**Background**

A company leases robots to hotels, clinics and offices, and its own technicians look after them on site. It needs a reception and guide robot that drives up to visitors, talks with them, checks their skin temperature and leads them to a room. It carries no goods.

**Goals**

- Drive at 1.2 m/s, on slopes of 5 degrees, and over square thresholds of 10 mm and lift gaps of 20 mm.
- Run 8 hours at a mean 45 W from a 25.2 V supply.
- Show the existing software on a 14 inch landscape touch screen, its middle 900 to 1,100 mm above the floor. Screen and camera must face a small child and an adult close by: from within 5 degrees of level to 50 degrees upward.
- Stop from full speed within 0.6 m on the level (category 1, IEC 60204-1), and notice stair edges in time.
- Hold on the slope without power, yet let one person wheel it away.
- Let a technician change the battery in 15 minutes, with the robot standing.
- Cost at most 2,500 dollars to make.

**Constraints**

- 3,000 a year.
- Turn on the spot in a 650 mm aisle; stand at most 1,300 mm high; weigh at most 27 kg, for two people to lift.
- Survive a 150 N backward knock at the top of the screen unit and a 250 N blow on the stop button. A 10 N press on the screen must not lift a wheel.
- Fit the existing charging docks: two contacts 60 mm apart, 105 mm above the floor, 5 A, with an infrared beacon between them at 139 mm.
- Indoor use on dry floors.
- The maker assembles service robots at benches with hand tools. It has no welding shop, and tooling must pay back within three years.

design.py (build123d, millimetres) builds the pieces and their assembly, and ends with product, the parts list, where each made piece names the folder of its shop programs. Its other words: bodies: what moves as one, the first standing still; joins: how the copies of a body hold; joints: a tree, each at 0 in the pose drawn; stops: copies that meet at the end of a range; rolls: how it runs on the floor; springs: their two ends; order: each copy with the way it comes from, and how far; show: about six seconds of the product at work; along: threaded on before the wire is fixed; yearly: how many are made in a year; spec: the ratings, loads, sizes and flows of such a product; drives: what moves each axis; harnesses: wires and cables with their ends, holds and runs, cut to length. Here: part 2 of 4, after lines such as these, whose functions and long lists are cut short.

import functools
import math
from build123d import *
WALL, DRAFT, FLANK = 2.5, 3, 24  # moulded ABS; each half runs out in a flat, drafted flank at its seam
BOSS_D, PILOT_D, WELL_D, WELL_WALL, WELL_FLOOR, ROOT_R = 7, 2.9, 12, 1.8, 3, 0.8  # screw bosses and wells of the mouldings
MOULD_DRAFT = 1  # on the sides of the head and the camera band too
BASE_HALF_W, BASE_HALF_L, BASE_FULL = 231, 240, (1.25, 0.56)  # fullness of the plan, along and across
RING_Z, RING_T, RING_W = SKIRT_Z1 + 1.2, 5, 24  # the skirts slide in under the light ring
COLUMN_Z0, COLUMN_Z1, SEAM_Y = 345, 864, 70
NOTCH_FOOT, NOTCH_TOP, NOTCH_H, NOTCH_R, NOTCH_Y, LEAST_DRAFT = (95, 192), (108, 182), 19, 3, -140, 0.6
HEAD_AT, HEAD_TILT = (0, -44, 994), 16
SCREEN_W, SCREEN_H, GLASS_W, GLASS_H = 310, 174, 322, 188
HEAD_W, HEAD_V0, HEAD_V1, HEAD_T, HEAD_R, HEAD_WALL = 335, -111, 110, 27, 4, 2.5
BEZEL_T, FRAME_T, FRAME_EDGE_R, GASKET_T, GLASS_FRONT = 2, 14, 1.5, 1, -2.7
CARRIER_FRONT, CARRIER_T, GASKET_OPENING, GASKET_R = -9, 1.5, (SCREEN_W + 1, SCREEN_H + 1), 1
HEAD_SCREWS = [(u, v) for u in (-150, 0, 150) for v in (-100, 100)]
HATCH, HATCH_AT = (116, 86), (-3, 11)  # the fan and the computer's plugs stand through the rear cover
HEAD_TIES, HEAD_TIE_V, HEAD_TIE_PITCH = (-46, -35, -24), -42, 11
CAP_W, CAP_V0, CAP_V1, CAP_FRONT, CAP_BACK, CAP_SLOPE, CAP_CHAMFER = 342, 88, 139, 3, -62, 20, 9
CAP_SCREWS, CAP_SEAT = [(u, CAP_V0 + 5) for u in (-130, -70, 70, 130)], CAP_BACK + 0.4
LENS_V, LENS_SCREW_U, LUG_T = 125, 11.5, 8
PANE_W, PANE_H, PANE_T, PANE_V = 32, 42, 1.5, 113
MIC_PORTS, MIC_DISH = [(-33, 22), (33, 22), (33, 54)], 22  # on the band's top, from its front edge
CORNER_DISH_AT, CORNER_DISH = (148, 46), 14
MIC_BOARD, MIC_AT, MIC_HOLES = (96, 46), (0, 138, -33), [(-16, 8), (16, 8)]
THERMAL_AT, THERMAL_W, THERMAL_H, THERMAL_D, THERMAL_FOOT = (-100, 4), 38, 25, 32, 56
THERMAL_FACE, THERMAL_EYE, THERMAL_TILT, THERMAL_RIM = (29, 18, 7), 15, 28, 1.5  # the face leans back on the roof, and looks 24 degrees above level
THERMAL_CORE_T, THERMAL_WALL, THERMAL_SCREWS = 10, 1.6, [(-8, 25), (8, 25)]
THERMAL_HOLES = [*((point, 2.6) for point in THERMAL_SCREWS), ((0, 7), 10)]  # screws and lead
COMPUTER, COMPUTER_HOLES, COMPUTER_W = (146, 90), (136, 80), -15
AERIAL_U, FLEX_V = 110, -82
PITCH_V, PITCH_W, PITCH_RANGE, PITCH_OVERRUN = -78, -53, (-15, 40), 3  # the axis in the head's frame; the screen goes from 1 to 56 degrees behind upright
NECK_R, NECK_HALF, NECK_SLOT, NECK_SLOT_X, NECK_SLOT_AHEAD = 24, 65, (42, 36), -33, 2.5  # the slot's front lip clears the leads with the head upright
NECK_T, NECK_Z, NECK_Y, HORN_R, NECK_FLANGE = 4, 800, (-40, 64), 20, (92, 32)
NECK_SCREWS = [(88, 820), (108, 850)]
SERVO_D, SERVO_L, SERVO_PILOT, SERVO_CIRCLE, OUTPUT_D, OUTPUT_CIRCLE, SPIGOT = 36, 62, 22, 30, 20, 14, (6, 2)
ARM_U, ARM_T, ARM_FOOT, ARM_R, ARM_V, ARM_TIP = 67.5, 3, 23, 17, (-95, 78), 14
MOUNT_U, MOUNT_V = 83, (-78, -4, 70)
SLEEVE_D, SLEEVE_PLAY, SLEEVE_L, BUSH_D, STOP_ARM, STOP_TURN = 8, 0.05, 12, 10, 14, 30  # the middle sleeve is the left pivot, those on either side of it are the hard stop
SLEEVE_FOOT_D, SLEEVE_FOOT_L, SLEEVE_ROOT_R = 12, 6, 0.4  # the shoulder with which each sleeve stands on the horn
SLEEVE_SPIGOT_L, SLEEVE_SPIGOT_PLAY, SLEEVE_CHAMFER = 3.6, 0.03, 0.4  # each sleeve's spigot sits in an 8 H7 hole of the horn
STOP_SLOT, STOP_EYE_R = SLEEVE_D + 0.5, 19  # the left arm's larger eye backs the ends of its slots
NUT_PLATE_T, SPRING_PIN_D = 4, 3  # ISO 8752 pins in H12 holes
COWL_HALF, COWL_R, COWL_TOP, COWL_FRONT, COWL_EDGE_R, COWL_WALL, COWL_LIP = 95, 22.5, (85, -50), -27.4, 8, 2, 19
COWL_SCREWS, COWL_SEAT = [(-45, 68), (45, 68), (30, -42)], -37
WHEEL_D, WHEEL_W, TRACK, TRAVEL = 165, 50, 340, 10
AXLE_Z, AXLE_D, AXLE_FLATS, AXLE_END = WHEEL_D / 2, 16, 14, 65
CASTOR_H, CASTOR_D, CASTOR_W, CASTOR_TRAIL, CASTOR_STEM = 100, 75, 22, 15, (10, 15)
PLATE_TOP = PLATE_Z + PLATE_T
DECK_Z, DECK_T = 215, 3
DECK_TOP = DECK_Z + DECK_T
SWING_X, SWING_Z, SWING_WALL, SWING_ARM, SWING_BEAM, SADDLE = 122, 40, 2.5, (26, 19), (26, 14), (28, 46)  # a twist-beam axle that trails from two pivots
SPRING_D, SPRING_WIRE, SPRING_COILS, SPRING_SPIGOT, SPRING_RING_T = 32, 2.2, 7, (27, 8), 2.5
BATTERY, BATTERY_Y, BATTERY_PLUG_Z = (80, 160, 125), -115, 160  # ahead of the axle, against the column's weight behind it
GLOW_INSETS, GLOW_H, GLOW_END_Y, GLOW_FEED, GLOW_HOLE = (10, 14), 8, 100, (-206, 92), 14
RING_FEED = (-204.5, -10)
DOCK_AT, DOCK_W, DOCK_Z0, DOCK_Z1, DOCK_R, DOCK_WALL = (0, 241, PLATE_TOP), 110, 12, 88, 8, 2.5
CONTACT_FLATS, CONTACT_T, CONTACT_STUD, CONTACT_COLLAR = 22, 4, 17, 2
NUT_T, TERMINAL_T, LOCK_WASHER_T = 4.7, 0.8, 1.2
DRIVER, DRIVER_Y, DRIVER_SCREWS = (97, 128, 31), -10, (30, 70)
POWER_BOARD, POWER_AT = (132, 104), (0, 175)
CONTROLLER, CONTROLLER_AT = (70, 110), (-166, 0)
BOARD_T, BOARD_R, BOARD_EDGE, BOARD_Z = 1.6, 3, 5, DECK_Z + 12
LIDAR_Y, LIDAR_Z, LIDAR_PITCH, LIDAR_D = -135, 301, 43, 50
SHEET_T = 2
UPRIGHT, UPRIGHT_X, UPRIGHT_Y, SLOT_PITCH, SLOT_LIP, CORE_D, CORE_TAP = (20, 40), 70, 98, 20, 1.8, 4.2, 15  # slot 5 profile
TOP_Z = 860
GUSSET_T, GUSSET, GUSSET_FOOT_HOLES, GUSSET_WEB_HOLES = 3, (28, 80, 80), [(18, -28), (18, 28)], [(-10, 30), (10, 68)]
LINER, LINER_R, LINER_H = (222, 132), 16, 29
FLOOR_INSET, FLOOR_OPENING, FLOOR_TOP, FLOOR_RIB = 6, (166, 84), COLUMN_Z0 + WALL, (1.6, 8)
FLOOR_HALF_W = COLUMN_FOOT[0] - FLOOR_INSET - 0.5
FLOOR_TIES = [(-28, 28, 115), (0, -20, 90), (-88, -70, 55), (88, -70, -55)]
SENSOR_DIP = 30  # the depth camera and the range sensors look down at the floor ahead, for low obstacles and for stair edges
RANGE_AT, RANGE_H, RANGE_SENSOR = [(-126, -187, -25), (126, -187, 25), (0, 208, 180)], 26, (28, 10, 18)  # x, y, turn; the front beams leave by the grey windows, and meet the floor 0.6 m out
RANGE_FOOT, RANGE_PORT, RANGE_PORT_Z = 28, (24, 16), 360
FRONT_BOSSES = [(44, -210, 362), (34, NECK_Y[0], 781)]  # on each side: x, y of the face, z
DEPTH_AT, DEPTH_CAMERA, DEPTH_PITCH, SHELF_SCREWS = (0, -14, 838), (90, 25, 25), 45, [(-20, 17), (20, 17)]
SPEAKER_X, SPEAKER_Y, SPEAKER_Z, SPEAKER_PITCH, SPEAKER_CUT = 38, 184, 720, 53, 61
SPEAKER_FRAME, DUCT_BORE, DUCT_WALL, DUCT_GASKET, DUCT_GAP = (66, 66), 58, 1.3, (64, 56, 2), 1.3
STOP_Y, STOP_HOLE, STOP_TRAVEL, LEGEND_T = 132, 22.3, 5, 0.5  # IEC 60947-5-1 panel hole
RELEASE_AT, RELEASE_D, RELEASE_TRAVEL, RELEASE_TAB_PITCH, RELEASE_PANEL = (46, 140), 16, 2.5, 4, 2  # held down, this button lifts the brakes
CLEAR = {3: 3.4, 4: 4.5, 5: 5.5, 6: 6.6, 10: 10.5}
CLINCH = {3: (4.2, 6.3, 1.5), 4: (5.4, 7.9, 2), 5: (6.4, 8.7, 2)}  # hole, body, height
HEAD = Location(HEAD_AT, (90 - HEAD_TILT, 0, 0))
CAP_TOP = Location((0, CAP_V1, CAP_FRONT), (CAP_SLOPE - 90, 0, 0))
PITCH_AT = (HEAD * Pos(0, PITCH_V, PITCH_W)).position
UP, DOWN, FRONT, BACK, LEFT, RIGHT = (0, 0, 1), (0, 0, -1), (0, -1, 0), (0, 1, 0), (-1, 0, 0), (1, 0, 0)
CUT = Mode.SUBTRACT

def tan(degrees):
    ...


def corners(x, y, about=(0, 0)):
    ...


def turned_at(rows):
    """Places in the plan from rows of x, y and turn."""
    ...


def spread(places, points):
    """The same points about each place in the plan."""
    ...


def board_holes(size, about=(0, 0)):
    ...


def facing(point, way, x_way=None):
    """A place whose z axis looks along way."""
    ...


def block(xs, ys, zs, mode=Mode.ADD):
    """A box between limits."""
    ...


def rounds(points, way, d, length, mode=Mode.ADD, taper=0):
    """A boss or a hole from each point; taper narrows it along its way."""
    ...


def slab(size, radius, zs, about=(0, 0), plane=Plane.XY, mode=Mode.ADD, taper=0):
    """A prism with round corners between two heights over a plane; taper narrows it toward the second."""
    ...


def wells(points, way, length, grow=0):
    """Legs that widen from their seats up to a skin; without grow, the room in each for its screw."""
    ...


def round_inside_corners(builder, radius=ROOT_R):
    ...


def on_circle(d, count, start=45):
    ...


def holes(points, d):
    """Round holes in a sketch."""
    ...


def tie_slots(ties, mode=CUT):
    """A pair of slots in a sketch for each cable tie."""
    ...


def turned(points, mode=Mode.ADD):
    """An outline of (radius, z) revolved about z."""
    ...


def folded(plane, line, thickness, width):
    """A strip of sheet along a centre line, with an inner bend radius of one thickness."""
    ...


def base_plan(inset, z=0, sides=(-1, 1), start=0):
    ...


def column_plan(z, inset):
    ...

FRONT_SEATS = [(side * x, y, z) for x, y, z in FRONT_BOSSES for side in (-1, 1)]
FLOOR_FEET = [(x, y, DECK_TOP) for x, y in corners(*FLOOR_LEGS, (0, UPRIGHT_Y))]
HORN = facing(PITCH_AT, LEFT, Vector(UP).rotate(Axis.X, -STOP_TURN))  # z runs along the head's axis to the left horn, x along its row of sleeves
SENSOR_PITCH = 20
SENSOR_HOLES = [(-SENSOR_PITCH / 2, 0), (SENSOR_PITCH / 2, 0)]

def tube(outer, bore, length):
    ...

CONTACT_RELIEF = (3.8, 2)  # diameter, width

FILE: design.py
def make_charge_contact():
    r, relief = CONTACT_FLATS / 2, CONTACT_RELIEF[0] / 2
    with BuildPart() as contact:
        turned([(0, -CONTACT_STUD), (1.9, -CONTACT_STUD), (2.5, 0.6 - CONTACT_STUD), (2.5, -CONTACT_RELIEF[1]), (relief, -CONTACT_RELIEF[1]), (relief, 0),
                (r + CONTACT_T - 0.5, 0), (r - 0.5, CONTACT_T), (0, CONTACT_T)])
        with BuildSketch():
            RegularPolygon(r, 6, major_radius=False)
        extrude(amount=CONTACT_STUD, both=True, mode=Mode.INTERSECT)
    return contact.part


def bare_board(size, points, d):
    with BuildPart() as board:
        slab(size, BOARD_R, (0, BOARD_T))
        rounds([(x, y, 0) for x, y in points], UP, d, BOARD_T, CUT)
    return board.part


def make_power_board():
    return bare_board(POWER_BOARD, board_holes(POWER_BOARD), 3.2)


def make_base_controller():
    return bare_board(CONTROLLER, board_holes(CONTROLLER), 3.2)


MIC_SPOTS = [(x, round((CAP_TOP * Pos(x, y)).position.Z - MIC_AT[2], 1)) for x, y in MIC_PORTS]


def make_microphone_board():
    with BuildPart() as board:
        add(bare_board(MIC_BOARD, MIC_HOLES, 2.7))
        rounds([(x, y, 0) for x, y in MIC_SPOTS], UP, 0.5, BOARD_T, CUT)  # sound ports
    return board.part


# ---------------------------------------------------------------- Column frame

def upright_section():
    slot = [(2.65, 1), (2.65, -SLOT_LIP), (5.8, -SLOT_LIP), (5.8, -3.2), (2.5, -6.5)]
    hollow = [(2.5, -6.5), (6.2, -2.8), (8.5, -2.8), (8.5, 2.8), (6.2, 2.8), (2.5, 6.5)]
    faces = [Location((side * UPRIGHT[0] / 2, y), -90 * side) for side in (-1, 1) for y in (-SLOT_PITCH / 2, SLOT_PITCH / 2)]
    with BuildSketch() as profile:
        RectangleRounded(*UPRIGHT, 1.5)
        with Locations(*faces, Location((0, UPRIGHT[1] / 2), 0), Location((0, -UPRIGHT[1] / 2), 180)):
            Polygon(*[(-x, y) for x, y in slot], *slot[::-1], align=None, mode=CUT)
        Polygon(*hollow, *[(-x, -y) for x, y in hollow], align=None, mode=CUT)
        holes([(0, -SLOT_PITCH / 2), (0, SLOT_PITCH / 2)], CORE_D)
    return profile.sketch


UPRIGHT_L = TOP_Z - DECK_TOP
CORE_ENDS = [[(0, side * SLOT_PITCH / 2, 0) for side in (-1, 1)], [(0, SLOT_PITCH / 2, UPRIGHT_L)]]


def make_upright():
    with BuildPart() as upright:
        extrude(upright_section(), amount=UPRIGHT_L)
        for ends, way in zip(CORE_ENDS, (UP, DOWN)):
            rounds(ends, way, 5, CORE_TAP, CUT)
    return upright.part


def make_gusset():
    foot, length, height = GUSSET
    with BuildPart() as gusset:
        folded(Plane.XZ, [(foot, GUSSET_T / 2), (GUSSET_T / 2, GUSSET_T / 2), (GUSSET_T / 2, height)], GUSSET_T, length)
        with BuildSketch(Plane.YZ):
            Polygon((length / 2, 24), (length / 2, height), (UPRIGHT[1] / 2, height), align=None)
            mirror(about=Plane.YZ)
        extrude(amount=foot, both=True, mode=CUT)
        rounds([(x, y, 0) for x, y in GUSSET_FOOT_HOLES], UP, CLEAR[5], GUSSET_T, CUT)
        rounds([(0, y, z) for y, z in GUSSET_WEB_HOLES], RIGHT, CLEAR[5], GUSSET_T, CUT)
    return gusset.part


RANGE_PLACES = turned_at(RANGE_AT)
RANGE_FEET = [(x, RANGE_FOOT) for x, _ in SENSOR_HOLES]
RANGE_HOLES = spread(RANGE_PLACES, RANGE_FEET)


def liner_body(wall=0):
    """The black neck behind the lidar, or the room in it."""
    with BuildPart() as body:
        slab([size - 2 * wall for size in LINER], LINER_R - wall, (FLOOR_TOP, COLUMN_Z0 - LINER_H + wall), (0, UPRIGHT_Y), taper=MOULD_DRAFT)
        fillet(body.edges().group_by(Axis.Z)[0], 3.8 - wall)
        add(wells(FLOOR_FEET, UP, COLUMN_Z0 - DECK_TOP - 10, 0 if wall else WELL_WALL))
    return body.part


def make_column_floor():
    """The scanner slot's ceiling. Its neck stands on four legs on the deck, and two lugs take the front shell."""
    (lug_x, lug_y, lug_z), (rib, rib_h) = FRONT_BOSSES[0], FLOOR_RIB
    rib_end = UPRIGHT_Y - LINER[1] / 2 + 1
    with BuildPart() as floor:
        extrude(Pos(0, 0, COLUMN_Z0) * column_plan(COLUMN_Z0, FLOOR_INSET), amount=WALL)
        block((-FLOOR_HALF_W, FLOOR_HALF_W), (-BASE_HALF_L, BASE_HALF_L), (COLUMN_Z0, FLOOR_TOP), Mode.INTERSECT)  # flats for the gates
        add(liner_body())
        for x in (-lug_x, lug_x):
            slab((rib, rib_end - lug_y - 1), 0.5, (FLOOR_TOP, FLOOR_TOP + rib_h), (x, (rib_end + lug_y + 1) / 2), taper=MOULD_DRAFT)
        round_inside_corners(floor)
        add(liner_body(WALL), mode=CUT)
        slab(FLOOR_OPENING, 8, (COLUMN_Z0 - LINER_H, COLUMN_Z0 - LINER_H + WALL), (0, UPRIGHT_Y), mode=CUT, taper=DRAFT)
        for x in (-lug_x, lug_x):
            slab((22, WALL + 0.22), 0.6, (FLOOR_TOP, lug_z + 6), (x, lug_y + WALL / 2), taper=0.5)
            slab((CLEAR[4], 8), 0.5, (lug_z - CLEAR[4] / 2, lug_z + 7), (x, lug_y), mode=CUT, taper=-MOULD_DRAFT)
            for cheek in (-9, 9):
                slab((rib, 10), 0.5, (FLOOR_TOP, lug_z + 4), (x + cheek, lug_y + 6), taper=0.5)
        rounds(FLOOR_FEET, UP, CLEAR[5], WELL_FLOOR, CUT)
        rounds([(x, y, COLUMN_Z0) for x, y in RANGE_HOLES], UP, CLEAR[3], WALL, CUT)
        with BuildSketch(Plane.XY.offset(COLUMN_Z0)):
            tie_slots(FLOOR_TIES, Mode.ADD)
        extrude(amount=WALL, mode=CUT)
    return floor.part


SHELF_Z = NECK_Z + NECK_T
DEPTH_SEAT, RANGE_SEAT = Location((0, DEPTH_AT[1], DEPTH_AT[2] - SHELF_Z), (SENSOR_DIP, 0, 0)), Location((0, 0, RANGE_H), (SENSOR_DIP, 0, 0))


def leaning_bracket(seat, heel, width, pitch):
    """A foot that runs back to heel, and a leg that leans forward behind a sensor's seat."""
    top, foot = (seat * Pos(0, SHEET_T / 2, 9)).position, SHEET_T / 2
    folded(Plane.YZ, [(heel, foot), (top.Y + (top.Z - foot) * tan(SENSOR_DIP), foot), (top.Y, top.Z)], SHEET_T, width)
    with Locations(*[seat * facing((side * pitch / 2, 0, 0), BACK) for side in (-1, 1)]):
        Cylinder(CLEAR[3] / 2, 3 * SHEET_T, mode=CUT)


def make_camera_bracket():
    with BuildPart() as bracket:
        leaning_bracket(DEPTH_SEAT, SHELF_SCREWS[0][1] + 8, 60, DEPTH_PITCH)
        rounds([(hx, hy, 0) for hx, hy in SHELF_SCREWS], UP, CLEAR[4], SHEET_T, CUT)
    return bracket.part


def make_range_bracket():
    with BuildPart() as bracket:
        leaning_bracket(RANGE_SEAT, RANGE_FOOT + 6, 32, SENSOR_PITCH)
        slab((11, 8), 1, (-2 * SHEET_T, SHEET_T), plane=Plane(RANGE_SEAT * Rot(90, 0, 0)), mode=CUT)  # the sensor's plug passes here
        rounds([(x, y, 0) for x, y in RANGE_FEET], UP, CLINCH[3][0], SHEET_T, CUT)
    return bracket.part


OUTER_X, INNER_X = UPRIGHT_X + UPRIGHT[0] / 2, UPRIGHT_X - UPRIGHT[0] / 2


def make_speaker_gasket():
    return tube(*DUCT_GASKET)


# ---------------------------------------------------------------- Neck

SERVO = facing(PITCH_AT + (INNER_X - NECK_T, 0, 0), RIGHT, BACK)
OUTPUT = HEAD * facing((INNER_X, PITCH_V, PITCH_W), RIGHT, BACK)
SERVO_HOLES, OUTPUT_HOLES = on_circle(SERVO_CIRCLE, 4), on_circle(OUTPUT_CIRCLE, 4)
CHEEK_TIE, SHELF_TIES = (8, 850), [(8, 44, 0), (-36, 52, 90)]
SLEEVE_HOLES, SPRING_PIN_HOLES = [(0, 0), *on_circle(2 * STOP_ARM, 2, 0)], on_circle(2 * STOP_ARM, 2, 90)
SLEEVES, SPRING_PINS = ([HORN * Pos(x, y, INNER_X) for x, y in points] for points in (SLEEVE_HOLES, SPRING_PIN_HOLES))


def neck_channel():
    """A channel between the uprights. Its horns carry the head's axis, its floor the depth camera, its apron the front shell."""
    (front, back), (apron_w, apron_h), half, (_, y, z) = NECK_Y, NECK_FLANGE, NECK_T / 2, PITCH_AT
    x, low, rear = INNER_X - half, NECK_Z + 3 * NECK_T, UPRIGHT_Y + UPRIGHT[1] / 2
    with BuildPart() as neck:
        folded(Plane.XZ.offset(-(back + y - HORN_R) / 2), [(-x, low), (-x, NECK_Z + half), (x, NECK_Z + half), (x, low)], NECK_T, back - y + HORN_R)
        block((-apron_w / 2 - NECK_T, apron_w / 2 + NECK_T), (front, front + 3 * NECK_T), (NECK_Z, low), CUT)
        folded(Plane.YZ, [(front + 3 * NECK_T, NECK_Z + half), (front + half, NECK_Z + half), (front + half, SHELF_Z - apron_h)], NECK_T, apron_w)
        for side in (-1, 1):
            with BuildSketch(Plane.YZ.offset(side * x)):
                with BuildLine():
                    ThreePointArc((y + HORN_R, z), (y, z + HORN_R), (y - HORN_R, z))
                    Line((y - HORN_R, z), (y - HORN_R, low))
                    FilletPolyline((y - HORN_R, low), (rear, low), (rear, TOP_Z - 1), (y + HORN_R, TOP_Z + 4), (y + HORN_R, z), radius=6)
                make_face()
                holes(NECK_SCREWS, CLEAR[5])
                if side > 0:
                    holes([(y, z)], SERVO_PILOT + 0.2)
                    holes(spread([Pos(y, z)], SERVO_HOLES), CLEAR[3])
                with Locations((20, 832) if side > 0 else (48, 834)):  # the depth camera's plug passes the right cheek
                    RectangleRounded(*((98, 26) if side > 0 else (48, 26)), 5, mode=CUT)
                if side < 0:
                    tie_slots([(*CHEEK_TIE, 135)])
            extrude(amount=half, both=True)
        with BuildSketch(Plane.XY.offset(NECK_Z)):
            tie_slots(SHELF_TIES, Mode.ADD)
        extrude(amount=NECK_T, mode=CUT)
        rounds([(hx, hy, NECK_Z) for hx, hy in SHELF_SCREWS], UP, CLINCH[4][0], NECK_T, CUT)
        rounds(FRONT_SEATS[2:], BACK, CLEAR[4], NECK_T, CUT)
    return neck.part


def make_neck_bracket():
    with BuildPart() as bracket:
        add(neck_channel())
        with Locations(*SLEEVES):
            CounterSinkHole(SLEEVE_D / 2, SLEEVE_D / 2 + SLEEVE_CHAMFER, NECK_T, 90)  # H7
        rounds([pin.position for pin in SPRING_PINS], RIGHT, SPRING_PIN_D, NECK_T, CUT)
    return bracket.part


def nut_plate_blank():
    with BuildPart() as blank:
        rounds([(0, 0, 0)], UP, 2 * HORN_R, NUT_PLATE_T)
    return blank.part


def make_nut_plate():
    """Pinned behind the left horn, it takes the sleeves' screws, where the hood leaves no way for a spanner."""
    with BuildPart() as plate:
        add(nut_plate_blank())
        rounds(SLEEVE_HOLES, UP, 4, NUT_PLATE_T, CUT)  # M4
        rounds(SPRING_PIN_HOLES, UP, SPRING_PIN_D, NUT_PLATE_T, CUT)
    return plate.part


def head_arm(side, seat=BUSH_D):
    """An angle on the head's back, in the head's frame; its web ends in an eye on the axis."""
    web, foot, low = side * (ARM_U + ARM_T / 2), -HEAD_T - ARM_T / 2, -HEAD_T - 3 * ARM_T
    (v0, v1), axis = ARM_V, Vector(PITCH_V, PITCH_W)
    with BuildPart() as arm:
        folded(Plane.XZ.offset(-(v0 + v1) / 2), [(side * (ARM_U + ARM_FOOT), foot), (web, foot), (web, low)], ARM_T, v1 - v0)
        with BuildSketch(Plane.YZ.offset(web)):
            with BuildLine():
                eye = CenterArc(axis, ARM_R if side > 0 else STOP_EYE_R, 180, 100)
                FilletPolyline(eye @ 1, (v1, -HEAD_T - ARM_TIP), (v1, low), radius=3)
                Polyline((v1, low), (v0, low), eye @ 0)
            make_face()
            if side > 0:
                holes([axis], SPIGOT[0] + 0.2)
                holes(spread([Pos(axis)], OUTPUT_HOLES), CLEAR[3])
            else:
                holes([axis], seat)  # H7
                start, sweep = HEAD_TILT - STOP_TURN + PITCH_RANGE[0] - PITCH_OVERRUN + 1, PITCH_RANGE[1] - PITCH_RANGE[0] + 2 * PITCH_OVERRUN - 2
                for turn in (0, 180):
                    with BuildLine(mode=Mode.PRIVATE):
                        way = CenterArc(axis, STOP_ARM, start + turn, sweep)
                    SlotArc(way, STOP_SLOT, mode=CUT)  # the ends of both slots meet their stop sleeves together
                with Locations((way @ 0 + way @ 1) / 2):  # the lower slot opens to the eye's rim
                    Rectangle(STOP_EYE_R, (way @ 1 - way @ 0).length + STOP_SLOT, start + sweep / 2, (Align.MAX, Align.CENTER), CUT)
        extrude(amount=ARM_T / 2, both=True)
        rounds([(side * MOUNT_U, v, -HEAD_T) for v in MOUNT_V], DOWN, CLEAR[5], ARM_T, CUT)
    return arm.part


def make_left_head_arm():
    return head_arm(-1)


def make_right_head_arm():
    return head_arm(1)


DRIVE_HUB_L, SPIGOT_PLAY = ARM_U - INNER_X, 0.05


def make_drive_hub():
    """Reaches from the servo's flange through the neck's end to the right arm, with a spigot into each."""
    with BuildPart() as hub:
        rounds([(0, 0, 0)], UP, OUTPUT_D, DRIVE_HUB_L)
        rounds([(0, 0, -SPIGOT[1])], UP, SPIGOT[0] - SPIGOT_PLAY, DRIVE_HUB_L + 2 * SPIGOT[1])
        ends = hub.edges().group_by(Axis.Z)
        chamfer(ends[0] + ends[-1], 0.5)
        rounds(OUTPUT_HOLES, UP, CLEAR[3], DRIVE_HUB_L, CUT)
    return hub.part


SLEEVE_BORE = CLEAR[4]


def make_neck_sleeve():
    """A shoulder sleeve. When a knock drives the head onto its stop, the spigot leads the shear into the horn and the wide foot keeps it upright."""
    with BuildPart() as sleeve:
        rounds([(0, 0, 0)], UP, SLEEVE_FOOT_D, SLEEVE_FOOT_L)
        rounds([(0, 0, 0)], UP, SLEEVE_D - SLEEVE_PLAY, SLEEVE_L)
        rounds([(0, 0, 0)], DOWN, SLEEVE_D - SLEEVE_SPIGOT_PLAY, SLEEVE_SPIGOT_L)
        round_inside_corners(sleeve, SLEEVE_ROOT_R)
        ends = sleeve.edges().group_by(Axis.Z)
        chamfer(ends[0] + ends[-1], SLEEVE_CHAMFER)
        rounds([(0, 0, -SLEEVE_SPIGOT_L)], UP, SLEEVE_BORE, SLEEVE_SPIGOT_L + SLEEVE_L, CUT)
    return sleeve.part


def cowl_body(wall=0):
    """A wedge with a round lower end about the axis, or the room in it."""
    axis, r, front = Vector(PITCH_V, PITCH_W), COWL_R - wall, COWL_FRONT + wall
    with BuildPart() as body:
        with BuildSketch(Plane.YZ) as flank:
            with BuildLine():
                top = Vector(COWL_TOP[0] - wall, COWL_TOP[1] + wall)
                lean = math.degrees(math.atan2(top.Y - axis.Y, top.X - axis.X) + math.asin(r / (top - axis).length))
                end = CenterArc(axis, r, 184, 86 + lean)
                Polyline(end @ 1, top, (top.X + (front - top.Y) * tan(DRAFT), front), ((end @ 0).X - (front - (end @ 0).Y) * tan(4), front), end @ 0)
            make_face()
            fillet(flank.vertices().sort_by_distance(top)[0], COWL_EDGE_R + 2 - wall)
        extrude(amount=COWL_HALF + 5, both=True)
        for side in (-1, 1):
            split(bisect_by=Plane((side * (COWL_HALF - wall), 0, COWL_FRONT), z_dir=(-side, 0, tan(8))))
        fillet([edge for edge in body.edges() if abs(edge.center().X) > 1 and edge.center().Z < front - 1], COWL_EDGE_R - wall)
    return body.part


COWL_FEET = [(u, v, COWL_SEAT) for u, v in COWL_SCREWS]


def make_neck_cover():
    """Hides the arms, the fan and the plugs, and closes over the neck's slot at every angle."""
    with BuildPart() as cover:
        add(cowl_body())
        add(cowl_body(COWL_WALL), mode=CUT)
        add(wells(COWL_FEET, DOWN, 50, 1.5) & cowl_body(COWL_WALL / 2))
        add(wells(COWL_FEET, DOWN, 50), mode=CUT)
        rounds(COWL_FEET, DOWN, CLEAR[4], WELL_FLOOR, CUT)
        slab((2 * NECK_HALF + 6, 80), 3, (COWL_FRONT, PITCH_W - COWL_R - 1), (0, PITCH_V + COWL_LIP - 39), mode=CUT, taper=MOULD_DRAFT)
        for v in range(-18, 49, 6):  # air
            slab((48, 3.6), 1.5, (COWL_TOP[1], PITCH_W - COWL_R), (0, v), mode=CUT, taper=2)
    return cover.part


# ---------------------------------------------------------------- Head

HEAD_SIZE, HEAD_MIDDLE = (HEAD_W, HEAD_V1 - HEAD_V0), (0, (HEAD_V0 + HEAD_V1) / 2)
REARWARD = Plane((0, 0, 0), RIGHT, DOWN)
HEAD_ROOM = [size - 2 * BEZEL_T for size in HEAD_SIZE]
CARRIER_BACK = CARRIER_FRONT - CARRIER_T
MOUNTS = [(side * MOUNT_U, v) for side in (-1, 1) for v in MOUNT_V]
COMPUTER_POSTS = corners(COMPUTER_HOLES[0] / 2, COMPUTER_HOLES[1] / 2)


def head_body(inset, front, back):
    """A stretch of the head, whose sides draw in toward the back."""
    shrink = inset - front * tan(MOULD_DRAFT)
    with BuildPart() as body:
        slab([size - 2 * shrink for size in HEAD_SIZE], HEAD_R - shrink, (-front, -back), (0, -HEAD_MIDDLE[1]), REARWARD, taper=MOULD_DRAFT)
    return body.part


def make_head_frame():
    with BuildPart() as room:
        slab(HEAD_ROOM, HEAD_R - BEZEL_T, (-FRAME_T, -BEZEL_T), HEAD_MIDDLE, taper=MOULD_DRAFT)
        fillet(room.edges().group_by(Axis.Z)[-1], BEZEL_T / 2)
    with BuildPart() as frame:
        add(head_body(0, 0, -FRAME_T))
        fillet(frame.edges().group_by(Axis.Z)[-1], FRAME_EDGE_R)
        add(room.part, mode=CUT)
        for grow, mode in ((3.4, Mode.ADD), (1, CUT)):  # a rib that locates the glass
            slab((GLASS_W + grow, GLASS_H + grow), 1 + grow / 2, (-BEZEL_T - 2.5, -BEZEL_T), mode=mode)
        slab((SCREEN_W, SCREEN_H), 1, (-BEZEL_T, 0), mode=CUT)
        rounds([(u, v, -BEZEL_T) for u, v in HEAD_SCREWS], DOWN, 7.6, -BEZEL_T - CARRIER_FRONT, taper=MOULD_DRAFT)
        rounds([(u, v, CARRIER_FRONT) for u, v in HEAD_SCREWS], UP, 4, -BEZEL_T - CARRIER_FRONT, CUT)
        block((-17, 17), (HEAD_V1 - 2, LENS_V + 9), (-2.7, -0.5))  # the face camera's lug
        rounds([(0, LENS_V, 0)], DOWN, 12.5, LUG_T, CUT)
        rounds([(side * LENS_SCREW_U, LENS_V, -LUG_T) for side in (-1, 1)], UP, 4.6, LUG_T - 2, taper=-MOULD_DRAFT)
        rounds([(side * LENS_SCREW_U, LENS_V, -LUG_T) for side in (-1, 1)], UP, 1.8, 6, CUT)
    return frame.part


def make_display_gasket():
    with BuildPart() as gasket:
        slab((GLASS_W, GLASS_H), GASKET_R, (0, GASKET_T))
        slab(GASKET_OPENING, GASKET_R, (0, GASKET_T), mode=CUT)
    return gasket.part


def make_display_carrier():
    with BuildPart() as carrier:
        with BuildSketch():
            RectangleRounded(HEAD_ROOM[0] - 2, HEAD_ROOM[1] - 2, 3)
            with GridLocations(236, 90, 2, 2):
                RectangleRounded(62, 72, 8, mode=CUT)
            with Locations((0, FLEX_V)):
                RectangleRounded(40, 18, 3, mode=CUT)
            holes(HEAD_SCREWS, 4)  # wide, for the scatter of the moulded frame
            holes(COMPUTER_POSTS, CLINCH[3][0])
        extrude(amount=CARRIER_T)
    return carrier.part


def cover_body(wall=0):
    """The back of the head, or the room in it, which is open at the top, under the camera band."""
    with BuildPart() as body:
        if wall:
            inset = wall + FRAME_T * tan(MOULD_DRAFT)
            slab((HEAD_W - 2 * inset, HEAD_SIZE[1] + 20), 2, (FRAME_T, HEAD_T - wall), (0, -HEAD_MIDDLE[1] - 10 - inset), REARWARD, taper=MOULD_DRAFT)
            fillet(body.edges().group_by(Axis.Z)[0], 1.3)
        else:
            add(head_body(0, -FRAME_T, -HEAD_T))
            fillet(body.edges().group_by(Axis.Z)[0], 3.2)
        split(bisect_by=Plane((0, HEAD_V1 - 2.5, -FRAME_T), z_dir=(0, -1, tan(5))))  # the mould's halves shut on this slope
    return body.part

def band_boss_cores():
    with BuildPart() as cores:
        rounds([(u, v, HEAD_WALL - HEAD_T) for u, v in CAP_SCREWS], DOWN, 5.4, 27, taper=MOULD_DRAFT)
    return cores.part


def make_head_cover():
    floor, ledge = HEAD_WALL - HEAD_T, CAP_BACK + 3
    with BuildPart() as bosses:
        rounds([(u, v, -HEAD_T) for u, v in CAP_SCREWS], DOWN, 9.6, -HEAD_T - CAP_BACK, taper=MOULD_DRAFT)
        add(cap_body(CAP_WALL), mode=Mode.INTERSECT)
    with BuildPart() as cover:
        add(cover_body())
        add(cover_body(HEAD_WALL), mode=CUT)
        slab((HEAD_W - 11, 2.6), 1, (HEAD_T, -ledge), (0, -CAP_V0 - 1.3), REARWARD, taper=0.7)  # closes the camera band from below
        for u in (-MOUNT_U, MOUNT_U):  # ribs tie the arms' bosses together, up to the ledge and down to the lower screws
            slab((2.4, CAP_V0 - HEAD_V0 - 8), 0.6, (floor, CARRIER_BACK - 0.3), (u, (CAP_V0 + HEAD_V0) / 2 + 6), taper=MOULD_DRAFT)
        round_inside_corners(cover, 1.2)
        add(bosses.part)
        add(band_boss_cores(), mode=CUT)
        rounds([(u, v, CAP_BACK) for u, v in CAP_SCREWS], UP, 4, 12, CUT)
        rounds([(u, v, floor) for u, v in HEAD_SCREWS], UP, 10, CARRIER_BACK - floor, taper=MOULD_DRAFT)
        rounds([(u, v, -HEAD_T) for u, v in HEAD_SCREWS], UP, 6.8, HEAD_T + CARRIER_BACK - 2, CUT, MOULD_DRAFT)  # screw wells
        rounds([(u, v, CARRIER_BACK) for u, v in HEAD_SCREWS], DOWN, CLEAR[3], 2, CUT)
        rounds([(u, v, floor) for u, v in MOUNTS], UP, 10.4, CARRIER_BACK - 0.3 - floor, taper=MOULD_DRAFT)
        rounds([(u, v, -HEAD_T) for u, v in MOUNTS], UP, 5, 9, CUT)
        rounds([(u, v, CARRIER_BACK) for u, v in MOUNTS], DOWN, 5.4, HEAD_T + CARRIER_BACK - 9, CUT, MOULD_DRAFT)
        rounds(COWL_FEET, UP, BOSS_D, -HEAD_T - COWL_SEAT, taper=-MOULD_DRAFT)
        rounds(COWL_FEET, UP, PILOT_D, 0.7 - HEAD_T - COWL_SEAT, CUT)
        slab(HATCH, 6, (-HEAD_T, floor), HATCH_AT, mode=CUT, taper=DRAFT)
        for u in (HEAD_TIES[0] - HEAD_TIE_PITCH, *HEAD_TIES):  # for the ties of the leads that go down the neck
            slab((3, 7), 1.4, (-HEAD_T, floor), (u + HEAD_TIE_PITCH / 2, HEAD_TIE_V), mode=CUT)
        for side in (-1, 1):
            for v in range(20, 77, 8):
                slab((52, 3), 1.4, (-HEAD_T, floor), (side * 128, v), mode=CUT)  # vents
    return cover.part


def cap_body(wall=0):
    """The camera band, or the room in it."""
    with BuildPart() as body:
        with BuildSketch(Plane((0, CAP_V0, (CAP_FRONT + CAP_BACK) / 2), RIGHT, BACK)):
            Rectangle(CAP_W - 2 * wall, CAP_FRONT - CAP_BACK - 2 * wall)
        extrude(amount=CAP_V1 - CAP_V0 + 40, taper=MOULD_DRAFT)
        split(bisect_by=Plane(CAP_TOP).offset(-wall), keep=Keep.BOTTOM)
        roof = body.faces().sort_by(Axis.Y)[-1].edges().sort_by(Axis.X)
        chamfer([roof[0], roof[-1]], CAP_CHAMFER - wall / 2)
        fillet([edge for edge in body.edges() if edge.center().Y > CAP_V0 + 1], 3 - wall)
    return body.part


CAP_WALL, MIC_GASKET, MIC_GASKET_T, MIC_GASKET_SQUEEZED = 2.4, (7, 2.5), 1, 0.7
MIC = Location(MIC_AT, (90, 0, 0))
PANE = Location((0, CAP_V0, CAP_FRONT), (-MOULD_DRAFT, 0, 0)) * Pos(0, PANE_V - CAP_V0, -1)  # the floor of its seat
THERMAL = CAP_TOP * Pos(*THERMAL_AT)
THERMAL_SEAT = Rot(-THERMAL_TILT, 0, 0) * Pos(0, 0, THERMAL_EYE)


def band_side_cuts(side):
    """What the mould's slides leave: the seat of the camera window in front, four screw seats behind."""
    with BuildPart() as cuts:
        if side > 0:
            slab((PANE_W + 0.4, PANE_H + 0.4), 8.2, (0, 4), plane=Plane(PANE), taper=-3)
            rounds([(0, LENS_V, CAP_FRONT)], DOWN, 12, CAP_WALL + 1, taper=3)
        else:
            rounds([(u, v, CAP_SEAT) for u, v in CAP_SCREWS], DOWN, 7, 3)
            rounds([(u, v, CAP_SEAT) for u, v in CAP_SCREWS], UP, CLEAR[3], CAP_WALL)
    return cuts.part


def band_moulding():
    with BuildPart() as bosses:
        rounds([(MIC * Pos(x, y, -MIC_GASKET_SQUEEZED)).position for x, y in MIC_SPOTS], BACK, 7, 30, taper=-MOULD_DRAFT)
        rounds([(MIC * Pos(x, y)).position for x, y in MIC_HOLES], BACK, 4.6, 30, taper=-MOULD_DRAFT)
        add(cap_body(CAP_WALL / 2), mode=Mode.INTERSECT)
    with BuildPart() as band:
        add(cap_body())
        add(cap_body(CAP_WALL), mode=CUT)
        add(bosses.part)
        for side in (-1, 1):
            add(band_side_cuts(side), mode=CUT)
        with Locations(*[CAP_TOP * Pos(x, y) for x, y in MIC_PORTS]):
            Cone(MIC_DISH / 2 - 1, MIC_DISH / 2 + 1, 2, mode=CUT)
        with Locations(CAP_TOP * Pos(CORNER_DISH_AT)):
            Cone(CORNER_DISH / 2 - 0.5, CORNER_DISH / 2 + 0.5, 1, mode=CUT)
        rounds([(MIC * Pos(x, y)).position for x, y in MIC_SPOTS], BACK, 3.2, 24, CUT, MOULD_DRAFT)  # sound ducts
        rounds([(MIC * Pos(x, y)).position for x, y in MIC_HOLES], BACK, 1.7, 8, CUT)
    return band.part


def make_camera_band():
    with BuildPart() as band:
        add(band_moulding())
        for point, d in THERMAL_HOLES:
            with Locations(THERMAL * Pos(point)):
                Cylinder(d / 2, 3 * CAP_WALL, mode=CUT)
    return band.part


def make_camera_window():
    with BuildPart() as pane:
        slab((PANE_W, PANE_H), 8, (0, PANE_T))
        rounds([(0, LENS_V - PANE_V, 0)], UP, 11, PANE_T, CUT)
    return pane.part


def make_microphone_gasket():
    return tube(*MIC_GASKET, MIC_GASKET_T)


THERMAL_PLANE = Plane(THERMAL_SEAT * Rot(90, 0, 0))


def thermal_body(wall=0):
    """The pod with its flared foot, or the room in it."""
    half, foot, top = THERMAL_W / 2 - wall, THERMAL_FOOT / 2, THERMAL_H - wall
    right = [*([(half + 2.4, 0)] if wall else [(foot, 0), (foot - 0.1, 1.5), (half + 2, 3)]), (half - 1, top)]
    with BuildPart() as body:
        with BuildSketch(Plane.XZ) as front:
            Polygon(*right, *[(-x, z) for x, z in right[::-1]], align=None)
            if not wall:
                fillet(front.vertices().group_by(Axis.Y)[2], 7)
            fillet(front.vertices().group_by(Axis.Y)[-1], 10 - wall)
        extrude(amount=-THERMAL_D)
        split(bisect_by=THERMAL_PLANE.offset(-wall), keep=Keep.BOTTOM)
        split(bisect_by=Plane((0, THERMAL_D - wall, 0), z_dir=(0, -1, -tan(MOULD_DRAFT))))
    return body.part


def thermal_window(length=6):
    """The opening in the leaning face, which is drawn straight forward."""
    face_w, face_h, face_r = THERMAL_FACE
    slip = THERMAL_WALL * tan(THERMAL_TILT)
    with BuildPart() as window:
        for reach in (-1, length):
            with BuildSketch(Pos(0, -reach) * THERMAL_PLANE.offset(-THERMAL_WALL).location * Pos(0, slip / 2)):
                grow = 0.4 + 2 * (reach + 1) * tan(MOULD_DRAFT)
                RectangleRounded(face_w + grow, face_h + slip + grow, face_r + grow / 2)
        loft(ruled=True)
    return window.part


def make_thermal_case():
    with BuildPart() as case:
        add(thermal_body())
        add(thermal_body(THERMAL_WALL), mode=CUT)
        add(thermal_window(), mode=CUT)
        rounds(THERMAL_SCREWS, UP, 4, THERMAL_H - 1, taper=-LEAST_DRAFT)
        rounds(THERMAL_SCREWS, UP, 1.75, 6, CUT, LEAST_DRAFT)
    return case.part


def make_thermal_bezel():
    face_w, face_h, face_r = THERMAL_FACE
    with BuildPart() as bezel:
        slab((face_w + 2 * THERMAL_RIM, face_h + 2 * THERMAL_RIM), face_r + THERMAL_RIM, (0, 1))
        slab((face_w - 1, face_h - 1), face_r - 0.5, (0, 1), mode=CUT)
    return bezel.part


# ---------------------------------------------------------------- Bought units

def make_hub_stator():
    """Hollow axle with two flats, stator carrier and a wound core of 27 teeth. z runs outward from the wheel's middle."""
    shoulder = SWING_X + SPRING_D / 2 + 1 - TRACK / 2
    with BuildPart() as stator:
        turned([(4, -AXLE_END), (AXLE_D / 2, -AXLE_END), (AXLE_D / 2, shoulder), (10, shoulder), (10, -10), (13, -10), (13, -2), (38, -2), (38, -12), (41, -12), (41, -17),
                (52, -17), (52, -12), (55, -12), (55, 12), (52, 12), (52, 17), (41, 17), (41, 12), (38, 12), (38, 2), (13, 2), (13, 8), (10, 8), (10, 20), (0, 20), (0, -4), (4, -4)])
        with PolarLocations(50, 27):
            Box(14, 2, 40, mode=CUT)
        for side in (-1, 1):
            block((side * AXLE_FLATS / 2, side * AXLE_D), (-AXLE_D, AXLE_D), (-AXLE_END, shoulder), CUT)
    return stator.part


def make_hub_encoder():
    with BuildPart() as encoder:
        turned([(13, -7), (34, -7), (34, -5.4), (13, -5.4)])
        with Locations((0, 0, -7.6)):
            with PolarLocations(29, 4, angular_range=160):  # three Hall sensors and the encoder chip
                Box(4, 4, 1.2)
    return encoder.part


def make_hub_brake():
    """Magnet, springs and pressure plate on the stator carrier: without current the plate bears on the disc."""
    with BuildPart() as brake:
        turned([(26, 2), (37.5, 2), (37.5, 13), (36.5, 13), (36.5, 13.4), (37.5, 13.4), (37.5, 16), (26, 16)])
    return brake.part


def make_hub_brake_disc():
    with BuildPart() as disc:
        turned([(25, 17.5), (27, 17.5), (27, 16.2), (37.5, 16.2), (37.5, 21), (25, 21)])
    return disc.part


BACK_IRON_R = 62  # outside of the steel ring behind the magnets, which is cast into the rotor shell


def make_hub_rotor():
    with BuildPart() as rotor:
        turned([(0, 21.5), (18, 21.5), (18, 20), (21, 20), (21, 8), (25, 8), (25, 21), (60, 21), (60, 12), (BACK_IRON_R, 12), (BACK_IRON_R, -12), (60, -12), (60, -20),
                (66, -20), (66, 25), (58, 25), (56, 24), (28, 24), (26, 25), (0, 25)])
    return rotor.part


def make_hub_magnets():
    with BuildPart() as magnets:
        turned([(55.6, -12), (BACK_IRON_R, -12), (BACK_IRON_R, 12), (55.6, 12)])
        with PolarLocations(56, 30):
            Box(5, 1, 24, mode=CUT)
    return magnets.part


def make_hub_cover():
    with BuildPart() as cover:
        turned([(10.3, -25), (66, -25), (66, -20), (25, -20), (25, -10), (21, -10), (21, -22), (18, -22), (18, -23), (10.3, -23)])
        with Locations((0, 0, -25.5)):
            with PolarLocations(61, 6):
                Cylinder(3.5, 2)
    return cover.part


def make_hub_inner_ring():
    return tube(27, 20, 12)


def make_hub_outer_ring():
    return tube(42, 27.2, 12)


def make_tyre():
    r = WHEEL_D / 2
    with BuildPart() as tyre:
        with BuildSketch(Plane.XZ) as tread:
            with Locations((66, 0)):
                Rectangle(r - 66, WHEEL_W, align=(Align.MIN, Align.CENTER))
            fillet(tread.vertices().group_by(Axis.X)[-1], 10)
            holes([(r, -8), (r, 8)], 3)
        revolve(axis=Axis.Z)
    return tyre.part


def make_bush():
    with BuildPart() as bush:
        turned([(SLEEVE_D / 2, -ARM_T), (BUSH_D / 2 - 0.3, -ARM_T), (BUSH_D / 2, 0.3 - ARM_T), (BUSH_D / 2, 0), (7.5, 0), (7.5, 1), (SLEEVE_D / 2, 1)])
    return bush.part


CASTOR_AXLE = (-CASTOR_TRAIL, 0, CASTOR_D / 2 - CASTOR_H)


def make_castor_plate():
    with BuildPart() as plate:
        with BuildSketch():
            RegularPolygon(15, 6, major_radius=False)  # a spanner holds it here
        extrude(amount=-4)
        turned([(0, -18), (3.6, -18), (5.8, -16.2), (4, -16.2), (4, -9.6), (20, -9.6), (20, -7), (17.5, -4), (0, -4)])  # upper race and king pin
        rounds([(0, 0, 0)], UP, *CASTOR_STEM)
        chamfer(plate.edges().group_by(Axis.Z)[-1], 1)
    return plate.part


def make_castor_fork():
    x, _, z = CASTOR_AXLE
    inside = CASTOR_W / 2 + 2
    with BuildPart() as fork:
        with BuildSketch(Plane.XZ):
            Polygon((-18, -14), (x - 8.5, z), (x + 7.5, z - 4), (16, -26), (16, -14), align=None)
            with Locations((x, z)):
                Circle(8.8)
        extrude(amount=inside + 2, both=True)
        fillet(fork.edges().filter_by(Axis.X).group_by(Axis.Z)[-1], 3)
        block((-40, 40), (-inside, inside), (-CASTOR_H, -16), CUT)
        turned([(0, -14), (21, -14), (20, -10), (0, -10)])  # lower race
        rounds([(0, 0, 0)], DOWN, 8.2, 17, CUT)
        rounds([(x, -inside - 6.5, z)], BACK, 6, 2 * inside + 13)
        rounds([(x, -inside - 6, z), (x, inside + 2, z)], BACK, 10, 4)
    return fork.part


def make_castor_wheel():
    r, tread = CASTOR_D / 2, CASTOR_W / 2
    half = [(3.1, tread + 1.8), (11, tread + 1.8), (11, 4), (r - 10, 4), (r - 10, tread), (r, tread)]
    with BuildPart() as wheel:
        turned([(x, -z) for x, z in half] + half[::-1])
        fillet(wheel.edges().filter_by(GeomType.CIRCLE).group_by(SortBy.RADIUS)[-1], 6)
    return wheel.part


def socket(mouth, way, row, size):
    """A shrouded header that looks along way; size is that of the plug which goes in."""
    wide, high, deep = size
    below = (Align.CENTER, Align.CENTER, Align.MAX)
    with Locations(facing(mouth, way, row)):
        Box(wide + 1.8, high + 1.8, deep + 1.5, align=below)
        Box(wide + 0.4, high + 0.4, deep + 0.2, align=below, mode=CUT)


PLUGS = {"XT60": (15.5, 8.2, 8), "XT30": (10.2, 5.2, 6), "MR30": (11.7, 5.5, 6), "JST XH 6": (17.3, 5.7, 5), "JST PH 3": (7.8, 4.5, 4.5), "JST PH 4": (9.8, 4.5, 4.5),
         "JST GH 2": (3.8, 4.2, 3), "JST GH 4": (6.2, 4.2, 3), "JST GH 7": (10, 4.2, 3), "JST GH 8": (11.2, 4.2, 3), "USB-C": (8.4, 2.6, 6.5),
         "FFC 40": (20.5, 0.6, 3)}
# Sockets of the bought units, in each unit's frame: plug, mouth, way out, row of pins
SOCKETS = {
    "Battery": {"out": ("XT60", (0, BATTERY[1] / 2, BATTERY_PLUG_Z - PLATE_TOP), BACK, RIGHT)},
    "Motor driver": {"supply": ("XT30", (-18, DRIVER[1] / 2, 20), BACK, RIGHT), "can": ("JST PH 4", (-DRIVER[0] / 2, -48, 20), LEFT, BACK),
                     "left phases": ("MR30", (-DRIVER[0] / 2, 28, 16), LEFT, BACK), "left sensors": ("JST GH 8", (-DRIVER[0] / 2, 48, 22), LEFT, BACK),
                     "right phases": ("MR30", (DRIVER[0] / 2, 28, 16), RIGHT, BACK), "right sensors": ("JST GH 8", (DRIVER[0] / 2, 48, 22), RIGHT, BACK)},
    "Servo case": {"bus": ("JST PH 4", (0, -SERVO_D / 2 - 5, 24 - SERVO_L), FRONT, UP)},
    "Lidar": {"out": ("JST PH 4", (0, 28, 7), BACK, RIGHT)},
    "Drop sensor": {"out": ("JST PH 3", (0, 0, 14), UP, RIGHT)},
    "Range sensor": {"out": ("JST PH 3", (0, 0, 0), BACK, RIGHT)},
    "Dock receiver": {"out": ("JST PH 3", (0, 0, -18), DOWN, RIGHT)},
    "Floor light": {"in": ("JST PH 3", (*GLOW_FEED, 6), UP, BACK)},
    "Ring light": {"in": ("JST PH 3", (RING_FEED[0] + 5, RING_FEED[1], 1.8), RIGHT, BACK)},
    "Depth camera": {"usb": ("USB-C", (DEPTH_CAMERA[0] / 2, -6, 0), RIGHT, UP)},
    "Display": {"flex": ("FFC 40", (0, FLEX_V, -14), BACK, RIGHT)},
    "Face camera": {"usb": ("JST GH 4", (0, 3, -6), DOWN, RIGHT)},
    "Thermal camera": {"usb": ("JST GH 4", (0, 6, -THERMAL_FACE[1] / 2), DOWN, RIGHT)},
    "Computer": {"trunk": ("JST XH 6", (-54, 2, -8), DOWN, BACK), "usb": ("USB-C", (-33, 20, -9), DOWN, RIGHT), "audio": ("JST PH 4", (-43, -4, -7.5), DOWN, BACK),
                 "flex": ("FFC 40", (0, -COMPUTER[1] / 2, -2.7), FRONT, RIGHT), "camera": ("JST GH 4", (18, COMPUTER[1] / 2, -4.5), BACK, RIGHT),
                 "microphones": ("JST GH 7", (46, COMPUTER[1] / 2, -4.5), BACK, RIGHT), "thermal": ("JST GH 4", (-30, COMPUTER[1] / 2, -4.5), BACK, RIGHT),
                 "fan": ("JST GH 2", (44, -8, -6), DOWN, BACK)},
}


def sockets(unit):
    for plug, mouth, way, row in SOCKETS[unit].values():
        socket(mouth, way, row, PLUGS[plug])


def make_battery():
    with BuildPart() as battery:
        slab(BATTERY[:2], 6, (0, BATTERY[2]))
        fillet(battery.edges().group_by(Axis.Z)[-1], 3)
        sockets("Battery")
        rounds([(x, BATTERY[1] / 2 - 0.5, BATTERY_PLUG_Z - PLATE_TOP) for x in (-3.6, 3.6)], FRONT, 3.5, 8)  # XT60 pins
    return battery.part


def make_motor_driver():
    with BuildPart() as driver:
        slab((DRIVER[0], 2 * DRIVER_SCREWS[1] + 10), 3, (0, 3))
        slab(DRIVER[:2], 3, (0, DRIVER[2]))
        with Locations((0, 0, DRIVER[2])):
            with GridLocations(8, 0, 9, 1):
                Box(4, DRIVER[1] - 20, 6, mode=CUT)  # cooling ribs
        rounds([(x, y, 0) for x, y in corners(*DRIVER_SCREWS)], UP, CLEAR[4], 3, CUT)
        sockets("Motor driver")
    return driver.part


def make_servo_case():
    """Gearhead, motor and the cap with encoder and driver. z runs out of its mounting face."""
    r = SERVO_D / 2
    with BuildPart() as case:
        turned([(0, -SERVO_L), (r - 1, -SERVO_L), (r, 1 - SERVO_L), (r, -29), (r - 0.5, -28.5), (r, -28), (r, 0), (SERVO_PILOT / 2, 0), (SERVO_PILOT / 2, 2),
                (OUTPUT_D / 2 + 0.1, 2), (OUTPUT_D / 2 + 0.1, -6.1), (0, -6.1)])
        rounds(SERVO_HOLES, DOWN, 3, 7, CUT)
        sockets("Servo case")
    return case.part


def make_servo_output():
    with BuildPart() as output:
        rounds([(0, 0, 0)], DOWN, OUTPUT_D, NECK_T + 6)
        rounds([(0, 0, 0)], DOWN, SPIGOT[0], SPIGOT[1] + 1, CUT)
        rounds(OUTPUT_HOLES, DOWN, 3, 7, CUT)
    return output.part


LIDAR_HOLES = corners(LIDAR_PITCH / 2, LIDAR_PITCH / 2)


def make_lidar():
    r = LIDAR_D / 2
    with BuildPart() as lidar:
        slab((56, 56), 6, (0, 18))
        turned([(0, 18), (r, 18), (r, 26), (r - 1, 27), (r - 1, 37), (r, 38), (r - 2, 41), (0, 41)])  # the beam leaves at 32
        rounds([(x, y, 0) for x, y in LIDAR_HOLES], UP, 3, 6, CUT)
        sockets("Lidar")
    return lidar.part


def make_drop_sensor():
    with BuildPart() as sensor:
        slab((28, 14), 2, (0, 14))
        rounds([(0, 0, 0)], DOWN, 10, 2)
        rounds([(x, y, 0) for x, y in SENSOR_HOLES], UP, 3, 7, CUT)
        sockets("Drop sensor")
    return sensor.part


def make_range_sensor():
    wide, deep, high = RANGE_SENSOR
    with BuildPart() as sensor:
        slab((wide, high), 2, (0, deep), plane=Plane.XZ)
        rounds([(-5, -deep, 0), (5, -deep, 0)], FRONT, 8, 1.5)
        rounds([(x, y, 0) for x, y in SENSOR_HOLES], FRONT, 3, 7, CUT)
        sockets("Range sensor")
    return sensor.part


def make_floor_light():
    with BuildPart() as light:
        with BuildSketch():
            add(base_plan(GLOW_INSETS[0]))
            add(base_plan(GLOW_INSETS[1]), mode=CUT)
        extrude(amount=-GLOW_H)
        split(bisect_by=Plane.XZ.offset(-GLOW_END_Y))
        slab((14, 16), 2, (-GLOW_H, 0), GLOW_FEED)  # end cap
        sockets("Floor light")
    return light.part


def make_ring_light():
    with BuildPart() as light:
        with BuildSketch():
            add(base_plan(RING_W))
            add(base_plan(RING_W + 2), mode=CUT)
        extrude(amount=RING_T)
        sockets("Ring light")
    return light.part


def make_dock_receiver():
    with BuildPart() as receiver:
        turned([(0, -18), (7, -18), (7, 0), (9, 0), (9, 1), (5, 2.5), (0, 2.5)])
        sockets("Dock receiver")
    return receiver.part


def make_main_switch():
    with BuildPart() as switch:
        slab((31, 25), 1.5, (0, 2.2))
        slab((28.2, 21.7), 1, (-17, 0))
        with BuildSketch(Plane.XZ):
            Polygon((-12, 2), (12, 2), (12, 3), (0, 3.6), (-12, 6), align=None)  # rocker
            Polygon((-14, -9), (14, -9), (14.8, -DOCK_WALL), (-14.8, -DOCK_WALL), align=None)  # snap wings
        extrude(amount=8, both=True)
        for x in (-5, 5):
            block((x - 0.4, x + 0.4), (-3.15, 3.15), (-26, -17))
    return switch.part


def make_stop_body():
    with BuildPart() as body:
        turned([(0, -13), (11, -13), (11, 0), (14.75, 0), (14.75, 10), (13.75, 11), (9.2, 11), (9.2, 10 - STOP_TRAVEL), (0, 10 - STOP_TRAVEL)])
    return body.part


def make_stop_head():
    with BuildPart() as head:
        rounds([(0, 0, 20)], UP, 40, 19)
        fillet(head.edges().group_by(Axis.Z)[-1], 9.5)
        rounds([(0, 0, 10)], UP, 18, 10)
    return head.part


def make_stop_nut():
    return tube(29, 22, 6)


def make_stop_legend():
    return tube(60, STOP_HOLE, LEGEND_T)


def make_stop_contacts():
    with BuildPart() as contacts:
        slab((29.5, 29.5), 2, (-19, -13))
        for x in (-5, 5):
            block((x - 4.85, x + 4.85), (-19, 19), (-47, -19))
        with Locations((0, 0, -39)):
            with GridLocations(10, 38, 2, 2):
                Box(4.5, 12, 4.5, mode=CUT)  # screw terminals
    return contacts.part


def make_release_body():
    r = RELEASE_D / 2
    with BuildPart() as body:
        turned([(0, -26), (r - 1, -26), (r - 1, -15), (r, -15), (r, 0), (r + 1, 0), (r + 1, 1.2), (r + 0.2, 2), (6.1, 2), (6.1, -0.5 - RELEASE_TRAVEL), (0, -0.5 - RELEASE_TRAVEL)])
        with Locations((0, 0, -29.5)):
            with GridLocations(RELEASE_TAB_PITCH, 0, 3, 1):
                Box(0.5, 2.8, 7)  # solder tabs
        rounds([(-r, 0, -31)], RIGHT, 1.2, RELEASE_D, CUT)
    return body.part


def make_release_button():
    with BuildPart() as button:
        rounds([(0, 0, -0.5)], UP, 12, 2.8)
        fillet(button.edges().group_by(Axis.Z)[-1], 0.25)
    return button.part


def make_release_nut():
    with BuildPart() as nut:
        with BuildSketch(Plane.XY.offset(-RELEASE_PANEL)):
            RegularPolygon(9, 6, major_radius=False)
            holes([(0, 0)], RELEASE_D + 0.08)
        extrude(amount=-3)
    return nut.part


def make_speaker():
    with BuildPart() as speaker:
        slab(SPEAKER_FRAME, 6, (0, 1))
        turned([(0, -33), (22.5, -33), (22.5, -19), (SPEAKER_CUT / 2 - 0.5, 0), (0, 0)])
        turned([(0, -8), (6, -9), (10, -13), (24, -1), (28, -1), (28, 1), (0, 1)], CUT)  # cone
        rounds([(x, y, 0) for x, y in corners(SPEAKER_PITCH / 2, SPEAKER_PITCH / 2)], UP, 3.6, 1, CUT)
        block((-5, 5), (-28, -20), (-20, -19))  # solder tags
    return speaker.part


def make_depth_camera():
    wide, deep, high = DEPTH_CAMERA
    with BuildPart() as camera:
        slab((wide, high), 6, (0, deep), plane=Plane.XZ)
        rounds([(x, -deep, 0) for x in (-32, -17, 8, 32)], BACK, 9, 1, CUT)
        rounds([(side * DEPTH_PITCH / 2, 0, 0) for side in (-1, 1)], FRONT, 3, 6, CUT)
        sockets("Depth camera")
    return camera.part


def make_display():
    with BuildPart() as display:
        slab((GLASS_W, GLASS_H), 1, (GLASS_FRONT - 1.5, GLASS_FRONT))
        slab((GLASS_W - 4, GLASS_H - 2), 1, (CARRIER_FRONT, GLASS_FRONT - 1.5))
        block((-16, 16), (FLEX_V - 6, FLEX_V), (-13, CARRIER_FRONT))  # timing and touch board
        sockets("Display")
    return display.part


AERIAL_SOCKET = (58, 38, -BOARD_T - 1.2)


def make_computer():
    with BuildPart() as computer:
        slab(COMPUTER, 3, (-BOARD_T, 0))
        rounds([(u, v, 0) for u, v in COMPUTER_POSTS], DOWN, 3.2, BOARD_T, CUT)
        for about, size in (((0, 0), (24, 24)), ((-40, -26), (14, 12)), ((40, -30), (14, 16)), ((40, 20), (16, 18))):  # processor, memory, storage, radio
            slab(size, 0.5, (-BOARD_T - 2, -BOARD_T), about)
        rounds([(side * AERIAL_SOCKET[0], *AERIAL_SOCKET[1:]) for side in (-1, 1)], UP, 2, 1.2)
        sockets("Computer")
    return computer.part


FAN_HOLES = corners(16, 16)


def make_heat_sink():
    with BuildPart() as sink:
        block((-25, 25), (-25, 25), (-14, 0))
        with Locations((0, 0, -14)):
            with GridLocations(0, 4.4, 1, 11):
                Box(50, 3, 22, mode=CUT)
        for d, mode in ((6.5, Mode.ADD), (3, CUT)):
            rounds([(u, v, -14) for u, v in FAN_HOLES], UP, d, 11, mode)
    return sink.part


def make_fan():
    with BuildPart() as fan:
        slab((40, 40), 3, (-10, 0))
        turned([(10.5, -10), (18.7, -10), (18.7, 0), (10.5, 0)], CUT)
        with Locations((0, 0, -5)):
            with PolarLocations(14.5, 7):
                Box(10, 0.8, 8, rotation=(40, 0, 0))
        rounds([(u, v, 0) for u, v in FAN_HOLES], DOWN, 3.5, 10, CUT)
    return fan.part


def make_face_camera():
    with BuildPart() as camera:
        slab((30, 18), 2, (-BOARD_T, 0))
        turned([(0, 0), (6, 0), (6, LUG_T - 0.3), (4, LUG_T - 0.3), (3, LUG_T - 1.3), (0, LUG_T - 0.6)])
        rounds([(side * LENS_SCREW_U, 0, 0) for side in (-1, 1)], DOWN, 2.4, BOARD_T, CUT)
        sockets("Face camera")
    return camera.part


def make_thermal_camera():
    with BuildPart() as camera:
        slab(THERMAL_FACE[:2], THERMAL_FACE[2], (-THERMAL_CORE_T, 0), plane=Plane.XZ)
        rounds([(0, 0, 0)], BACK, 10, 1.5, CUT)
        sockets("Thermal camera")
    return camera.part


def make_thermal_lens():
    with BuildPart() as lens:
        rounds([(0, 0, 0)], BACK, 10, 1.5)
    return lens.part


def make_aerial():
    with BuildPart() as aerial:
        block((-20, 20), (0, 1), (-5, 5))
    return aerial.part


def make_grommet():
    with BuildPart() as grommet:
        turned([(7.5, -DECK_T - 2), (12.5, -DECK_T - 2), (12.5, -DECK_T), (10, -DECK_T), (10, 0), (12.5, 0), (12.5, 2), (7.5, 2)])
    return grommet.part


def make_slot_nut():
    half = [(2.7, -3.7), (4, -2.4), (4, 0), (2.4, 0), (2.4, 0.8)]
    with BuildPart() as nut:
        with BuildSketch(Plane.YZ.offset(-4)):
            Polygon(*half, *[(-y, z) for y, z in half[::-1]], align=None)
        extrude(amount=11.5)
        with Locations((5.9, 0, -3.5)):
            Sphere(1)  # the sprung ball holds it in an upright slot
        Cylinder(2.5, 10, mode=CUT)
    return nut.part


def make_nut_plate_pin():
    length, wall = NECK_T + NUT_PLATE_T, 0.6
    with BuildPart() as pin:
        rounds([(0, 0, 0)], DOWN, SPRING_PIN_D, length)
        chamfer(pin.edges().filter_by(GeomType.CIRCLE), wall / 2)
        rounds([(0, 0, 0)], DOWN, SPRING_PIN_D - 2 * wall, length, CUT)
        block((0, SPRING_PIN_D), (-0.2, 0.2), (0, -length), CUT)
    return pin.part


def make_lock_washer():
    return tube(9.2, 5.1, LOCK_WASHER_T)


SCREW_HEADS = {"ISO4762": {3: (5.5, 3, 2.5), 4: (7, 4, 3), 5: (8.5, 5, 4)}, "ISO7380": {3: (5.7, 1.65, 2), 4: (7.6, 2.2, 2.5), 5: (9.5, 2.75, 3), 6: (10.5, 3.3, 4)},
               "TAPPING": {2.2: (4.2, 1.8, 1.3), 2.9: (5.5, 2.4, 2), 3.5: (6.6, 2.9, 2.5)}}  # diameter, height, key
NUT_HEIGHTS = {5: NUT_T, 10: 8.4}
